Subject: Small precision machine vise for toolrooms

We supply toolrooms that surface-grind, spark-erode and inspect small parts. They need a precision machine vise that one person can lift, set on a magnetic chuck and turn onto its side without unclamping the work. We expect to sell 1,500 a year.

The jaws should be at least 55 mm wide and 28 mm deep, and open from shut to at least 75 mm. Operators want to run the jaw over that whole range by hand, with no key and nothing to reset. We need 1.2 kN from the bare hand and 8 kN with the 8 mm bars they already have, also on work gripped near the top of the jaws. The grip must hold when the handle is let go, and the work may not ride up more than 0.03 mm. Round pins of 3 to 7 mm must be held level and upright, and some are longer than the vise is high.

Base, sides and fixed jaw must be parallel and square within 0.005 mm in 100 mm. Working faces need 55 HRC or more. Expect coolant, grinding grit and oil.

Two vises must stand side by side on a 150 x 300 mm chuck. Height is limited to 75 mm, total length when fully open to 400 mm, and mass to 4.5 kg. On slotted tables our toe clamps bear 10 mm above the table; their noses are 10 mm thick and reach in 6 mm. Our work stops screw on with M8, on either side of the fixed jaw.

The works cost should stay under 150 euros. The maker is a general workholding shop with lathes, mills, grinders, spark erosion, welding and heat treatment, and it buys castings, forgings, plating and standard parts.

## Design

**What the grip asks of the frame**

The brief wants 8 kN; I size for 9.8 kN, because a bar is easily overpulled. The worst case is work gripped 3 mm below the top of the jaws. With jaws 32 mm high, that is 29 mm above the rails. The force bends the bed and tips the sliding jaw backwards.

The 63 mm width puts two vises in 126 mm of the 150 mm chuck. The total height is 65 mm, which leaves 33 mm for the bed.

**A screw through a post, or a jaw pulled down to a cross pin**

A jaw drawn down by a slanted screw to a pin under the bed is short and pulls the work down. But its pin must be moved for each range of sizes, and its screw needs a key. The brief rules out both. So a lead screw runs through a post at the rear and pushes the jaw over its whole travel. The price is length: fully open, the vise measures 352.5 mm to the end of the handle.

**One block, or uprights bolted on**

Bolting the fixed jaw and the post onto a flat bed would save milling away the jaw gap, about 2 kg of steel. But to hold 9.8 kN by friction alone at 0.15, the screws of each would need 65 kN of preload, and the joints would have to stay square to microns. Fixed jaw, bed and post are therefore one piece, 194 mm long.

In the rails, 432 N m of bending and the direct pull give about 63 MPa. The weakest section is at the wheel-relief slits, where the bed is about 30 mm deep: 449 N m / 6,460 mm³ + 9 MPa = about 79 MPa, before the slit's notch effect. The core of case-hardened steel bears several times that, but the slits' corners are drawn sharp, and their notch stress and fatigue life have to be worked out before release.

**Keeping the jaw down with the sides free**

A jaw that wraps round the bed would stand out from the sides, so the vise couldn't lie on them. It would also leave the bed solid, and the vise would weigh about 4.9 kg. I guide the jaw inside instead. A tongue runs in a 16 mm slot, and a keeper plate below it runs in a channel 28 mm wide and 15 mm deep. The keeper overlaps the shoulder under each rail by 4.5 mm.

The screw pushes 15 mm above the rails, so high work tips the jaw with 9.8 kN x 14 mm = 137 N m. Between the keeper's front edge and the jaw's heel, 38.25 mm apart, that makes 3.6 kN.

The tongue has 0.015 mm of play sideways and in lift. Over the jaw's 41.5 mm length, the side play lets the 62.8 mm face slew by 0.023 mm.

The sliding jaw is 0.2 mm narrower than the body. At equal width, side play could let it stand 0.0075 mm proud when the vise lies on its side. The jaw starts 33 mm above the base, so that could tilt the vise by 0.023 mm in 100 mm. Lift play can also roll the jaw, which moves its top edge sideways by about 0.015 mm / 43 mm x 33 mm = 0.011 mm more. Together that is 0.019 mm, well within the 0.1 mm left on each side.

**Pins, level and upright**

Two 90 degree grooves, 5.5 mm wide, cross the sliding jaw's face. A 7 mm pin still touches the flanks, and a 3 mm pin still stands proud. The level groove lies at the height of the screw, so a pin held there doesn't tip the jaw. The upright one runs on down the tongue. The keeper starts 3.25 mm behind the face, so long pins pass down through the slot.

**Screw and sleeve**

The thread is Tr14x3. Its lead angle is atan(3 / (π x 12.5)) = 4.4 degrees, below the friction angle of about 7 degrees for oiled steel, so the grip holds. With friction of 0.12 at thread and tip, the screw needs 1.69 N m per kN: 3 N m by hand gives 1.8 kN, and 16.5 N m on a bar gives 9.8 kN.

The tip must pass through the nut and still carry a ring groove, by which a retaining screw draws the jaw back. That leaves a 6.5 mm neck in the clamping path: 9.8 kN / 33.2 mm² = 295 MPa. On a Tr12 screw with the same steps, the neck would be 4.5 mm and see 616 MPa, too near yield. The screw is of quenched and tempered 42CrMo4.

A thread cut straight into the hardened post would run steel on steel and couldn't be renewed. A separate sleeve takes it. Its flange bears on the jaw side of the post, so clamping seats it. Bronze would run well, but the cost aim favours ductile iron; thread pressure is only about 17 MPa. The sleeve is a slip fit, since a pressed one would spread the ground post. An M8 screw on a flat stops it turning.

**Handle**

The grip is knurled, 27 mm across, and stays below the top of the vise. A 100 mm bar can't swing full circle over a chuck that lies 48 mm below the axis, so two crossed 9 mm holes offer a fresh hold every quarter turn. A 5 mm spring pin carries the torque: 17 N m / 9.96 mm x 2 = 3.4 kN in double shear, against its rated 17.5 kN.

**Cut from bar, ground where it counts**

At 1,500 a year, forging dies hardly pay. A cast iron body would save milling but wouldn't give hard, tough faces all over. Body, jaw and keeper are milled from 16MnCr5, carburized and ground. The steel also holds on a magnetic chuck. A 0.8 mm case leaves 0.6 mm after 0.2 mm of grinding.

Grinding shapes the body. Slits at the foot of each upright let the wheel run out. Slot and channel are open at both ends, and the slot goes 1 mm above rail level under the uprights. The side pockets for the toe clamps are 12 mm high and 7 mm deep, and a disc cutter leaves their ends as arcs.

Screw, sleeve and handle are turned. The handle is blackened against rust. The two M6 keeper screws, M8 locking screw, M10 dog-point retaining screw and spring pin are bought.

**Order of assembly**

1. Push the sleeve into the post from the jaw side and tighten the locking screw on its flat.
2. Lower the jaw's tongue into the slot, and screw the keeper on from below.
3. Pin the handle to the lead screw on the bench.
4. Wind the screw through the sleeve until its tip meets the floor of the jaw's socket.
5. Fit the retaining screw from the far side, tight on its shoulder. Its point then stands in the groove with no setting.

**Check against the brief**

- Jaws: met, 63 x 32 mm fixed and 62.8 x 32 mm sliding.
- Opening: met, 0 to 86.5 mm by hand, without a key.
- Bare-hand force: met by calculation, 1.8 kN at 3 N m, and about 1.6 kN on high work, where the tipping jaw rubs harder on the rails.
- Force with the bar: met by calculation, 9.8 kN at the screw's height and about 9 kN on high work, for the same reason.
- Holding: met by calculation, at friction of 0.12.
- Ride-up of 0.03 mm: to be tested. Play accounts for 0.016 mm at the face; elastic give adds to it, and must be calculated against the 0.014 mm left.
- Pins: met for 3 to 7 mm, both ways. The grooves stay as milled and hardened, so they are less exact than the ground faces.
- Accuracy: to be tested, and meant for the unloaded vise; whether the buyer needs it under load too is still to be asked. At 9.8 kN a vise that isn't held down bows by an estimated 0.08 mm, and springs back.
- Hardness: to be tested on the first batch; the heat treatment aims at 60 HRC.
- Chuck, height, length and mass: met, with 126 mm for two vises, 65 mm, 352.5 mm and 4.0 kg.
- Toe clamps and M8 stops: met, on both sides. The pockets' floors lie 10 mm up, and their 12 mm height and 7 mm depth take noses of 10 and 6 mm; the fixed jaw's M8 threads are 16 mm deep.
- Use on its side: to be tested for the seat. Handle and screws stay within the 63 mm width, and so does the sliding jaw: its sides lie 0.1 mm inside the body's, and play moves them by 0.019 mm at most.
- Coolant and grit: to be tested. Thread and rails have no covers, and need wiping and oil.
- Volume: not shown. There are no dies to pay off, but the shop's machine hours for 1,500 a year need a sum, with each tongue ground to match.
- Cost: not costed; a costing against the 150 euros must come before release. Bar stock, the iron sleeve, bought screws and unground V-grooves keep the cost down.

Some weak spots remain. Each tongue must be ground to match its body, so jaws aren't interchangeable. Wound open against its stop with the bar, the screw's neck can yield, because the retaining screw pulls on one side only. The bar is for clamping and for loosening the grip, so the top of the post is engraved "OPEN JAW BY HAND ONLY" on the mill, 0.5 mm deep before hardening, which leaves 0.3 mm after grinding. A warning can't prevent the overload, so this stays open: a second retaining screw opposite must balance the pull, or the buyer must say whether the warning is enough.

design.py (build123d, millimetres) builds the pieces and their assembly, and ends with product, the parts list, where each made piece names the folder of its shop programs. Its other words: bodies: what moves as one, the first standing still; joins: how the copies of a body hold; joints: a tree, each at 0 in the pose drawn; holds_by: the pair that keeps a setting, or hand, or load; stops: copies that meet at the end of a range; couples: gears, screws, belts and cables; order: each copy with the way it comes from, and how far; show: about six seconds of the product at work; yearly: how many are made in a year; spec: the ratings, loads, sizes and flows of such a product; lead: screwed in along its way.

FILE: design.py
from math import radians, sqrt, tan

from build123d import *


# Body: x runs from the fixed end toward the handle
LENGTH, WIDTH, HEIGHT = 194, 63, 65
JAW_H = 32
BED_H = HEIGHT - JAW_H
FIXED_L, POST_L = 33.5, 29  # the post's top is engraved OPEN JAW BY HAND ONLY, which isn't drawn
POST_X = LENGTH - POST_L
AXIS_UP = 15  # screw axis above the rails
AXIS_Z = BED_H + AXIS_UP
CHAMFER, BREAK = 0.8, 0.5
DEBURR = 0.2  # comes off the jaws' edges and the long edges of rails, slot, pockets and channel, which are drawn sharp
SLOT_W = 16
SLOT_H = BED_H + 1  # the slot runs on under both uprights
CHANNEL_W = 28
CHANNEL_H = 15
GRIND, CORNER_R = 0.2, 0.5  # grinding stock; the wheel stops short of the round corners of slot and channel
POCKET_L, POCKET_H, POCKET_DEPTH, POCKET_Z = 148, 12, 7, 10  # the far pocket is like the near one
POCKET_CUTTER_D = 63
POCKET_TRAVEL = POCKET_L - 2 * sqrt(POCKET_DEPTH * (POCKET_CUTTER_D - POCKET_DEPTH))
SLIT_W, SLIT_DEPTH, SLIT_ANGLE = 3, 2.5, 45
SIDE_THREAD, SIDE_PITCH, SIDE_CORE, SIDE_CSK = 8, 1.25, 6.8, 12  # M8, for a work stop and for the locking screw
STOP_X, LOCK_X = FIXED_L / 2, POST_X + POST_L / 2
STOP_TAP, STOP_DRILL = 16, 20  # depths; the far side has a work-stop hole too

# Locking screw ISO 4026 M8, drawn tight on the sleeve's flat with 5 N m and thread lock
LOCK_L, LOCK_KEY = 12, 4

# Retaining screw ISO 4028 M10, drawn tight on its shoulder; its dog point draws the jaw back
RETAINER_THREAD, RETAINER_PITCH, RETAINER_CORE, RETAINER_CSK = 10, 1.5, 8.5, 11
RETAINER_L, RETAINER_KEY, DOG_D, DOG_L = 25, 5, 7, 5

# Trapezoidal thread Tr14x3, ISO 2904, fit 7H/7e, right hand
THREAD_D, PITCH, FLANK = 14, 3, 15
ROOT_D, NUT_BORE, NUT_ROOT_D = 10.5, 11, 14.5
NUT_ROOT_W, ROOT_W = 1, 1.02  # 0.1 of play between the flanks

# Sliding jaw
JAW_L, JAW_W = 41.5, WIDTH - 0.2  # narrower, so that play can't carry it past the body's sides
OPENING = 28.5
SLIDE_PLAY = 0.015  # sideways and in lift; the tongue is ground to match its body
TONGUE_W, TONGUE_H = SLOT_W - SLIDE_PLAY, BED_H - CHANNEL_H + SLIDE_PLAY
VEE_W, VEE_R = 5.5, 1
RELIEF_W, RELIEF_DEPTH = 1.5, 1
SOCKET_D, SOCKET_DEPTH, SOCKET_CSK = 11.2, 20, 12  # takes the screw's tip
JAW_THREAD, JAW_PITCH, JAW_CORE, JAW_CSK = 6, 1, 5, 7  # M6
KEEPER_TAP, KEEPER_DRILL = 15, 17
DOG_HOLE = DOG_D + 0.2  # backs the dog up to the socket; the retainer enters from the far side
RUN_OUT_D, RUN_OUT_L = RETAINER_THREAD + 0.3, 5 * RETAINER_PITCH  # thread undercut DIN 76-C over the retainer's seat

# Keeper plate and its screws
KEEPER_L, KEEPER_W, KEEPER_T = 35, 25, 12  # it stays behind the upright V-groove, so that long rods pass
KEEPER_SPACING = 20
CLEAR_D, CBORE_D, CBORE_DEPTH = 6.6, 11, 6.5
CAP_L, CAP_HEAD_D, CAP_HEAD_H, CAP_KEY = 16, 10, 6, 5

# Sleeve, of ductile iron EN-GJS-500-7, which runs well on the steel screw
FLANGE_D, FLANGE_T = 22, 3.5
SEAT_D, SEAT_PLAY = 20, 0.03  # slip fit, which leaves the ground body true
SEAT_NOSE_D, SEAT_NOSE_L = SEAT_D - 0.8, 1.5  # its lead-in
MOUTH_D = 15
UNDERCUT_D, UNDERCUT_W = SEAT_D - 0.6, 2  # lets the flange seat
FLAT_W, FLAT_AT = 9, SEAT_D / 2 - 0.8  # the locking screw bears on this flat, so far from the axis

# Lead screw, from quenched and tempered bar; the tip and its groove are induction hardened
THREAD_L = 126
TIP_D, TIP_L = SOCKET_D - 0.4, SOCKET_DEPTH + 1  # the tip passes the sleeve, and floats so that it can't lift the jaw
GROOVE_D, GROOVE_W, GROOVE_AT = 6.5, DOG_D + 0.8, 4.5  # ring groove, its start from the tip's face
RUN_IN_D = ROOT_D - 0.2  # from the groove to the thread
CENTRE_D = 3  # centre hole
HANDLE_BORE, SHANK_L = 10, 22
SHANK_D = HANDLE_BORE - 0.04
SHOULDER_D = THREAD_D - 2 * BREAK  # the handle butts on this square face, and both pin holes are jigged from it
SHOULDER = TIP_L + THREAD_L
SCREW_L = SHOULDER + SHANK_L
LEAD_IN = (THREAD_D - TIP_D) / 2 * tan(radians(30))
END_PLAY, DOG_GAP = 0.2, 0.4  # from the dog to the groove's flank and to its floor; a dog may be 0.3 over length

# Handle; the grip's diamond knurl is drawn plain
HANDLE_L, GRIP_D, GRIP_CHAMFER = 64, 27, 1.5
NECK_D, NECK_L = 22, 11
HANDLE_CORE, HANDLE_CSK = HANDLE_BORE - 0.2, HANDLE_BORE + 2 * BREAK
HANDLE_REAM, HANDLE_DRILL = SHANK_L + 2, SHANK_L + 3  # depths
BAR_D, BAR_AT, BAR_TURN = 9, 49, 13  # two cross holes for a tommy bar, turned against the pin
PIN_D, PIN_L, PIN_AT = 5, 20, 6.5  # spring pin ISO 8752
PIN_WALL, PIN_CHAMFER, PIN_SLOT = 1, 1, 0.6

# Places
JAW_X = FIXED_L + OPENING
TIP_X = JAW_X + JAW_L - SOCKET_DEPTH
HANDLE_X = TIP_X + SHOULDER
RETAINER_AT = JAW_L - SOCKET_DEPTH + GROOVE_AT + END_PLAY + DOG_D / 2
RETAINER_SEAT = GROOVE_D / 2 + DOG_GAP + DOG_L  # from the screw axis
MAX_OPENING = POST_X - FLANGE_T - JAW_L - FIXED_L
NUT_PHASE = (TIP_X - POST_X + PITCH / 2) % PITCH

# Ratings
CLAMP_FORCE, BAR_TORQUE, HAND_FORCE = 9800, 17, 1500  # N and N m with a tommy bar, N with the bare hand
GRIP_Z = HEIGHT - 3  # work gripped at the top of the jaws loads them most


def drill_point(d, angle=140):
    return d / 2 / tan(radians(angle / 2))


def blind_hole(d, depth, core, core_depth, mouth):
    """A tapped or reamed hole down from z = 0, with a chamfered mouth; its core ends in the drill's point."""
    with BuildPart() as hole:
        with BuildSketch(Plane.XZ):
            Polygon((0, 0), (0, -core_depth - drill_point(core)), (core / 2, -core_depth), (core / 2, -depth), (d / 2, -depth),
                    (d / 2, (d - mouth) / 2), (mouth / 2, 0), align=None)
        revolve(axis=Axis.Z)
    return hole.part


def thread_turn(root_d, open_d, root_w):
    """One turn of the trapezoidal groove, from its root out past the crest."""
    open_w = root_w + abs(open_d - root_d) * tan(radians(FLANK))
    with BuildPart() as turn:
        with BuildLine():
            Helix(PITCH, PITCH, root_d / 2)
        with BuildSketch(Plane.XZ):
            Polygon((root_d / 2, -root_w / 2), (open_d / 2, -open_w / 2), (open_d / 2, open_w / 2), (root_d / 2, root_w / 2), align=None)
        sweep(is_frenet=True)
    return turn.part


def make_body():
    with BuildPart() as body:
        with BuildSketch(Plane.XZ) as side:
            Rectangle(LENGTH, HEIGHT, align=Align.MIN)
            chamfer(side.vertices(), CHAMFER)
        extrude(amount=WIDTH / 2, both=True)
        chamfer(body.faces().filter_by(Axis.Y).edges(), CHAMFER)
        # jaw gap, with a wheel relief at the foot of each upright
        with BuildSketch(Plane.XZ):
            Polygon((FIXED_L, BED_H), (POST_X, BED_H), (POST_X, HEIGHT - CHAMFER), (POST_X + CHAMFER, HEIGHT), (FIXED_L, HEIGHT), align=None)
            for x, way in ((FIXED_L, -1), (POST_X, 1)):
                with Locations((x, BED_H)):
                    Rectangle(SLIT_W, 2 * SLIT_DEPTH, rotation=way * SLIT_ANGLE)
        extrude(amount=WIDTH / 2, both=True, mode=Mode.SUBTRACT)
        # guide slot and keeper channel
        with BuildSketch(Plane.YZ):
            RectangleRounded(SLOT_W - 2 * GRIND, 2 * SLOT_H, CORNER_R)
            RectangleRounded(CHANNEL_W, 2 * (CHANNEL_H - GRIND), CORNER_R)
            Rectangle(SLOT_W, 2 * (SLOT_H - CORNER_R))
            Rectangle(CHANNEL_W - 2 * CORNER_R, 2 * CHANNEL_H)
        extrude(amount=LENGTH, mode=Mode.SUBTRACT)
        # clamp pockets, which run out in the cutter's arc
        with BuildSketch(Plane.XY.offset(POCKET_Z)):
            with Locations((LENGTH / 2, 0)), GridLocations(0, WIDTH - 2 * POCKET_DEPTH + POCKET_CUTTER_D, 1, 2):
                SlotCenterToCenter(POCKET_TRAVEL, POCKET_CUTTER_D)
        extrude(amount=POCKET_H, mode=Mode.SUBTRACT)
        # sleeve seat
        with BuildSketch(Plane.YZ.offset(POST_X)):
            with Locations((0, AXIS_Z)):
                Circle(SEAT_D / 2)
        extrude(amount=POST_L, mode=Mode.SUBTRACT)
        # side holes
        with Locations(Plane((LOCK_X, -WIDTH / 2, AXIS_Z), z_dir=(0, -1, 0))):
            CounterSinkHole(SIDE_THREAD / 2, SIDE_CSK / 2, WIDTH / 2, 90)
        with Locations(*[Plane((STOP_X, way * WIDTH / 2, AXIS_Z), z_dir=(0, way, 0)) for way in (-1, 1)]):
            add(blind_hole(SIDE_THREAD, STOP_TAP, SIDE_CORE, STOP_DRILL, SIDE_CSK), mode=Mode.SUBTRACT)
    return body.part


def make_jaw():
    """Origin: the middle of the clamping face, at the level of the rails."""
    with BuildPart() as jaw:
        with BuildSketch(Plane.YZ) as section:
            Rectangle(JAW_W, JAW_H, align=(Align.CENTER, Align.MIN))
            chamfer(section.vertices().group_by(Axis.Y)[-1], CHAMFER)
            chamfer(section.vertices().group_by(Axis.Y)[0], BREAK)
            Rectangle(TONGUE_W, TONGUE_H, align=(Align.CENTER, Align.MAX))
            chamfer(section.vertices().group_by(Axis.Y)[0], BREAK)  # leads the tongue into the slot
            for way in (-1, 1):  # wheel reliefs at the tongue's root
                with Locations((way * TONGUE_W / 2, 0)):
                    Rectangle(RELIEF_W, 2 * RELIEF_DEPTH, rotation=way * SLIT_ANGLE, mode=Mode.SUBTRACT)
        extrude(amount=JAW_L)
        # level and upright 90 degree V-grooves
        for plane in (Plane.XZ.shift_origin((0, 0, AXIS_UP)), Plane.XY):
            with BuildSketch(plane) as vee:
                Polygon((0, -VEE_W / 2), (VEE_W / 2, 0), (0, VEE_W / 2), align=None)
                fillet(vee.vertices().sort_by(Axis.X)[-1], VEE_R)
            extrude(amount=WIDTH, both=True, mode=Mode.SUBTRACT)
        # socket for the screw's tip, and holes for the retaining screw and the keeper
        with Locations(Plane((JAW_L, 0, AXIS_UP), z_dir=(1, 0, 0))):
            CounterSinkHole(SOCKET_D / 2, SOCKET_CSK / 2, SOCKET_DEPTH, 90)
        fillet(jaw.edges(Select.LAST).sort_by(Axis.X)[0], CORNER_R)
        with Locations(Plane((RETAINER_AT, JAW_W / 2, AXIS_UP), z_dir=(0, 1, 0))):
            Hole(DOG_HOLE / 2, JAW_W / 2)
            CounterSinkHole(RETAINER_THREAD / 2, RETAINER_CSK / 2, JAW_W / 2 - RETAINER_SEAT, 90)
        with BuildSketch(Plane((RETAINER_AT, RETAINER_SEAT, AXIS_UP), z_dir=(0, 1, 0))):
            Circle(RUN_OUT_D / 2)
        extrude(amount=RUN_OUT_L, mode=Mode.SUBTRACT)
        with Locations(Plane((JAW_L / 2, 0, -TONGUE_H), x_dir=(1, 0, 0), z_dir=(0, 0, -1))), GridLocations(KEEPER_SPACING, 0, 2, 1):
            add(blind_hole(JAW_THREAD, KEEPER_TAP, JAW_CORE, KEEPER_DRILL, JAW_CSK), mode=Mode.SUBTRACT)
    return jaw.part


def make_keeper():
    """Origin: the middle of the face that lies on the tongue; z points to the screw heads."""
    with BuildPart() as keeper:
        with BuildSketch():
            Rectangle(KEEPER_L, KEEPER_W)
        extrude(amount=KEEPER_T)
        with Locations((0, 0, KEEPER_T)), GridLocations(KEEPER_SPACING, 0, 2, 1):
            CounterBoreHole(CLEAR_D / 2, CBORE_D / 2, CBORE_DEPTH)
        fillet(keeper.edges().filter_by(GeomType.CIRCLE).group_by(SortBy.RADIUS)[-1].group_by(Axis.Z)[0], CORNER_R)
    return keeper.part


def make_sleeve():
    """Origin: the face of the flange that bears on the post."""
    mouth = (MOUTH_D - NUT_BORE) / 2 * tan(radians(30))
    groove = thread_turn(NUT_ROOT_D, NUT_BORE - 0.4, NUT_ROOT_W)
    with BuildPart() as sleeve:
        with BuildSketch(Plane.XZ) as section:
            r = (SEAT_D - SEAT_PLAY) / 2
            Polygon((MOUTH_D / 2, -FLANGE_T), (FLANGE_D / 2, -FLANGE_T), (FLANGE_D / 2, 0), (r, 0), (r, POST_L - SEAT_NOSE_L),
                    (SEAT_NOSE_D / 2, POST_L), (MOUTH_D / 2, POST_L), (NUT_BORE / 2, POST_L - mouth), (NUT_BORE / 2, mouth - FLANGE_T), align=None)
            chamfer(section.vertices().group_by(Axis.Y)[0].sort_by(Axis.X)[-1], BREAK)
            with Locations((UNDERCUT_D / 2, 0)):
                Rectangle(SEAT_D, UNDERCUT_W, align=Align.MIN, mode=Mode.SUBTRACT)
        revolve(axis=Axis.Z)
        with BuildSketch(Plane.XZ.offset(FLAT_AT)):
            with Locations((0, LOCK_X - POST_X)):
                Rectangle(SEAT_D, FLAT_W)
        extrude(amount=SEAT_D / 2, mode=Mode.SUBTRACT)
        for turn in range(-3, int(POST_L / PITCH) + 2):
            add(Pos(0, 0, NUT_PHASE + turn * PITCH) * groove, mode=Mode.SUBTRACT)
    return sleeve.part


def make_lead_screw():
    """Origin: the face of the tip."""
    groove = thread_turn(ROOT_D, THREAD_D + 0.4, ROOT_W)
    with BuildPart() as screw:
        with BuildSketch(Plane.XZ) as section:
            Polygon((0, drill_point(CENTRE_D, 60)), (CENTRE_D / 2, 0), (TIP_D / 2, 0), (TIP_D / 2, TIP_L), (THREAD_D / 2, TIP_L + LEAD_IN),
                    (THREAD_D / 2, SHOULDER - BREAK), (SHOULDER_D / 2, SHOULDER), (SHANK_D / 2, SHOULDER), (SHANK_D / 2, SCREW_L),
                    (0, SCREW_L), align=None)
            ends = section.vertices().group_by(Axis.Y)
            chamfer([end.sort_by(Axis.X)[-1] for end in (ends[0], ends[-1])], BREAK)
            for d, width in ((GROOVE_D, GROOVE_W), (RUN_IN_D, TIP_L - GROOVE_AT)):
                with Locations((d / 2, GROOVE_AT)):
                    Rectangle(TIP_D, width, align=Align.MIN, mode=Mode.SUBTRACT)
        revolve(axis=Axis.Z)
        for turn in range(int(TIP_L / PITCH) - 1, int(SHOULDER / PITCH) + 1):
            add(Pos(0, 0, turn * PITCH) * groove, mode=Mode.SUBTRACT)
        with Locations(Plane.XZ.shift_origin((0, 0, SHOULDER + PIN_AT))):
            Hole(PIN_D / 2)
    return screw.part


def make_handle():
    """Origin: the face of the neck."""
    with BuildPart() as handle:
        with BuildSketch(Plane.XZ) as section:
            Polygon((0, 0), (NECK_D / 2, 0), (NECK_D / 2, NECK_L), (GRIP_D / 2, NECK_L), (GRIP_D / 2, HANDLE_L), (0, HANDLE_L), align=None)
            chamfer(section.vertices().group_by(Axis.X)[-1], GRIP_CHAMFER)
            chamfer(section.vertices().group_by(Axis.Y)[0].sort_by(Axis.X)[-1], CHAMFER)
        revolve(axis=Axis.Z)
        with Locations(Rot(180, 0, 0)):
            add(blind_hole(HANDLE_BORE, HANDLE_REAM, HANDLE_CORE, HANDLE_DRILL, HANDLE_CSK), mode=Mode.SUBTRACT)
        with Locations(Plane.XZ.shift_origin((0, 0, PIN_AT))):
            Hole(PIN_D / 2)
        with Locations(*[Pos(0, 0, BAR_AT) * Rot(0, 0, BAR_TURN + turn) * Rot(90, 0, 0) for turn in (0, 90)]):
            Hole(BAR_D / 2)
    return handle.part


def hex_socket(key, depth):
    with BuildPart() as socket:
        with BuildSketch():
            RegularPolygon(key / 2, 6, major_radius=False)
        extrude(amount=-depth)
    return socket.part


def make_keeper_screw():
    with BuildPart() as screw:
        Cylinder(CAP_HEAD_D / 2, CAP_HEAD_H, align=(Align.CENTER, Align.CENTER, Align.MIN))
        Cylinder(JAW_THREAD / 2, CAP_L, align=(Align.CENTER, Align.CENTER, Align.MAX))
        chamfer(screw.edges().group_by(Axis.Z)[0] + screw.edges().group_by(Axis.Z)[-1], BREAK)
        add(Pos(0, 0, CAP_HEAD_H) * hex_socket(CAP_KEY, CAP_HEAD_H / 2), mode=Mode.SUBTRACT)
    return screw.part


def make_locking_screw():
    with BuildPart() as screw:
        Cylinder(SIDE_THREAD / 2, LOCK_L, align=(Align.CENTER, Align.CENTER, Align.MAX))
        chamfer(screw.edges().group_by(Axis.Z)[0], (SIDE_THREAD - SIDE_CORE) / 2)
        add(hex_socket(LOCK_KEY, LOCK_KEY), mode=Mode.SUBTRACT)
    return screw.part


def make_retaining_screw():
    with BuildPart() as screw:
        Cylinder(RETAINER_THREAD / 2, RETAINER_L - DOG_L, align=(Align.CENTER, Align.CENTER, Align.MAX))
        chamfer(screw.edges().group_by(Axis.Z)[0], (RETAINER_THREAD - RETAINER_CORE) / 2)
        Cylinder(DOG_D / 2, RETAINER_L, align=(Align.CENTER, Align.CENTER, Align.MAX))
        add(hex_socket(RETAINER_KEY, RETAINER_KEY), mode=Mode.SUBTRACT)
    return screw.part


def make_handle_pin():
    with BuildPart() as pin:
        with Locations((0, 0, -PIN_L / 2)):
            Cylinder(PIN_D / 2, PIN_L)
            chamfer(pin.edges().filter_by(GeomType.CIRCLE), PIN_CHAMFER, PIN_WALL / 2)
            Cylinder(PIN_D / 2 - PIN_WALL, PIN_L, mode=Mode.SUBTRACT)
        with Locations((0, -PIN_D / 2, -PIN_L / 2)):
            Box(PIN_SLOT, PIN_D, PIN_L, mode=Mode.SUBTRACT)
    return pin.part


if __name__ == "__main__":
    along_x, to_near, to_far = Rot(0, 90, 0), Rot(90, 0, 0), Rot(-90, 0, 0)
    under_jaw = Pos(JAW_X + JAW_L / 2, 0, BED_H - TONGUE_H) * Rot(180, 0, 0)
    keeper_screw = make_keeper_screw()
    assembly = Compound(children=[
        make_body(),  # Body-1
        Pos(POST_X, 0, AXIS_Z) * along_x * make_sleeve(),  # Sleeve-1
        Pos(LOCK_X, -FLAT_AT - LOCK_L, AXIS_Z) * to_near * make_locking_screw(),  # Locking screw-1
        Pos(JAW_X, 0, BED_H) * make_jaw(),  # Sliding jaw-1
        under_jaw * make_keeper(),  # Keeper plate-1
        *[under_jaw * Pos(way * KEEPER_SPACING / 2, 0, KEEPER_T - CBORE_DEPTH) * keeper_screw for way in (-1, 1)],  # Keeper screw
        Pos(JAW_X + RETAINER_AT, RETAINER_SEAT + RETAINER_L - DOG_L, AXIS_Z) * to_far * make_retaining_screw(),  # Retaining screw-1
        Pos(TIP_X, 0, AXIS_Z) * along_x * make_lead_screw(),  # Lead screw-1
        Pos(HANDLE_X, 0, AXIS_Z) * along_x * make_handle(),  # Handle-1
        Pos(HANDLE_X + PIN_AT, -PIN_L / 2, AXIS_Z) * to_near * make_handle_pin(),  # Handle pin-1
    ])

SHUT, OPEN = -OPENING, MAX_OPENING - OPENING
DEGREES_A_MM = 360 / PITCH
product = {
    "name": "Precision toolmaker's vise, 63 mm",
    "yearly": 1500,
    "pieces": {
        "Body": {"folder": "body", "material": "case-hardening steel 16MnCr5", "finish": "ground steel"},
        "Sliding jaw": {"folder": "sliding_jaw", "material": "case-hardening steel 16MnCr5", "finish": "ground steel"},
        "Keeper plate": {"folder": "keeper_plate", "material": "case-hardening steel 16MnCr5", "finish": "ground steel"},
        "Sleeve": {"folder": "sleeve", "material": "ductile iron", "finish": "steel"},  # bare turned iron
        "Lead screw": {"folder": "lead_screw", "material": "alloy steel 42CrMo4", "finish": "steel"},
        "Handle": {"folder": "handle", "material": "free-cutting steel 11SMnPb30", "finish": "blackened steel"},
        "Keeper screw": {"bought": f"ISO4762 M{JAW_THREAD}x{CAP_L}", "finish": "blackened steel"},
        "Locking screw": {"bought": f"ISO4026 M{SIDE_THREAD}x{LOCK_L}", "finish": "blackened steel"},
        "Retaining screw": {"bought": f"dog point set screw ISO 4028 M{RETAINER_THREAD} x {RETAINER_L}, 45H", "material": "steel",
                            "finish": "blackened steel", "grams": 11,
                            "threads": [{"male": True, "d": RETAINER_THREAD, "pitch": RETAINER_PITCH,
                                         "from": [0, 0, 0], "to": [0, 0, DOG_L - RETAINER_L]}]},
        "Handle pin": {"bought": "slotted spring pin ISO 8752 5 x 20, heavy duty, 17.54 kN", "material": "spring steel",
                       "finish": "blackened steel", "grams": 1.82},
    },
    "bodies": {
        "frame": ["Body-1", "Sleeve-1", "Locking screw-1"],
        "jaw": ["Sliding jaw-1", "Keeper plate-1", "Keeper screw-1", "Keeper screw-2", "Retaining screw-1"],
        "spindle": ["Lead screw-1", "Handle-1", "Handle pin-1"],
    },
    "joins": [
        # the pin is up to 0.6 larger when free
        ["Handle pin-1", "Handle-1", "press"], ["Handle pin-1", "Lead screw-1", "press"],
    ],
    "joints": [
        {"name": "jaw", "type": "slide", "on": "frame", "moves": "jaw", "at": [JAW_X, 0, BED_H], "axis": [1, 0, 0], "range": [SHUT, OPEN]},
        # the screw runs in the sleeve, whose thread locks itself; its tip floats in the jaw with a little end play
        {"name": "handle", "type": "hinge", "on": "jaw", "moves": "spindle", "at": [TIP_X, 0, AXIS_Z], "axis": [1, 0, 0],
         "range": [SHUT * DEGREES_A_MM, OPEN * DEGREES_A_MM], "holds_by": ["Lead screw-1", "Sleeve-1"]},
    ],
    "couples": [{"follows": "jaw", "drive": "handle", "ratio": PITCH / 360, "between": ["Sleeve-1", "Lead screw-1"]}],

    "stops": [
        {"joint": "jaw", "at": SHUT, "between": ["Sliding jaw-1", "Body-1"]},
        {"joint": "jaw", "at": OPEN, "between": ["Sliding jaw-1", "Sleeve-1"]},
    ],

    "order": [
        {"put": ["Body-1"]},
        {"put": ["Sleeve-1"], "from": [-1, 0, 0], "travel": 35},
        {"put": ["Locking screw-1"], "from": [0, -1, 0], "travel": 25},
        {"put": ["Sliding jaw-1"], "from": [0, 0, 1], "travel": 55},
        {"put": ["Keeper plate-1"], "from": [0, 0, -1], "travel": 20},
        {"put": ["Keeper screw-1", "Keeper screw-2"], "from": [0, 0, -1], "travel": 30},
        {"group": "spindle", "steps": [
            {"put": ["Lead screw-1"]},
            {"put": ["Handle-1"], "from": [1, 0, 0], "travel": 25},
            {"put": ["Handle pin-1"], "from": [0, -1, 0], "travel": 25},
        ]},
        {"put": ["@spindle"], "from": [1, 0, 0], "travel": LENGTH - TIP_X + PITCH, "lead": PITCH, "at": [TIP_X, 0, AXIS_Z]},
        {"put": ["Retaining screw-1"], "from": [0, 1, 0], "travel": 30},
    ],
    "show": [
        {"move": {"handle": SHUT * DEGREES_A_MM}, "seconds": 1.5},
        {"move": {"handle": OPEN * DEGREES_A_MM}, "seconds": 3},
        {"move": {"handle": 0}, "seconds": 2},
    ],
    "spec": {
        "size": [None, WIDTH, HEIGHT],
        "grams": 4000,
        "mates": [["Body-1", f"M{SIDE_THREAD}"]],
        "work": [{"drive": "handle", "by": "hand", "out": "jaw", "travel": 85, "newtons": HAND_FORCE}],
        "loads": [
            {"on": "Body-1", "newtons": CLAMP_FORCE, "way": [-1, 0, 0], "at": [FIXED_L, 0, GRIP_Z]},
            {"on": "Sliding jaw-1", "newtons": CLAMP_FORCE, "way": [1, 0, 0], "at": [JAW_X, 0, GRIP_Z]},
            {"joint": "handle", "newton_metres": BAR_TORQUE},
            # the jaw wound back against the sleeve with the bar
            {"on": "Retaining screw-1", "newtons": CLAMP_FORCE, "way": [1, 0, 0],
             "at": [JAW_X + RETAINER_AT - DOG_D / 2, (GROOVE_D + TIP_D) / 4, AXIS_Z]},
        ],
    },
}
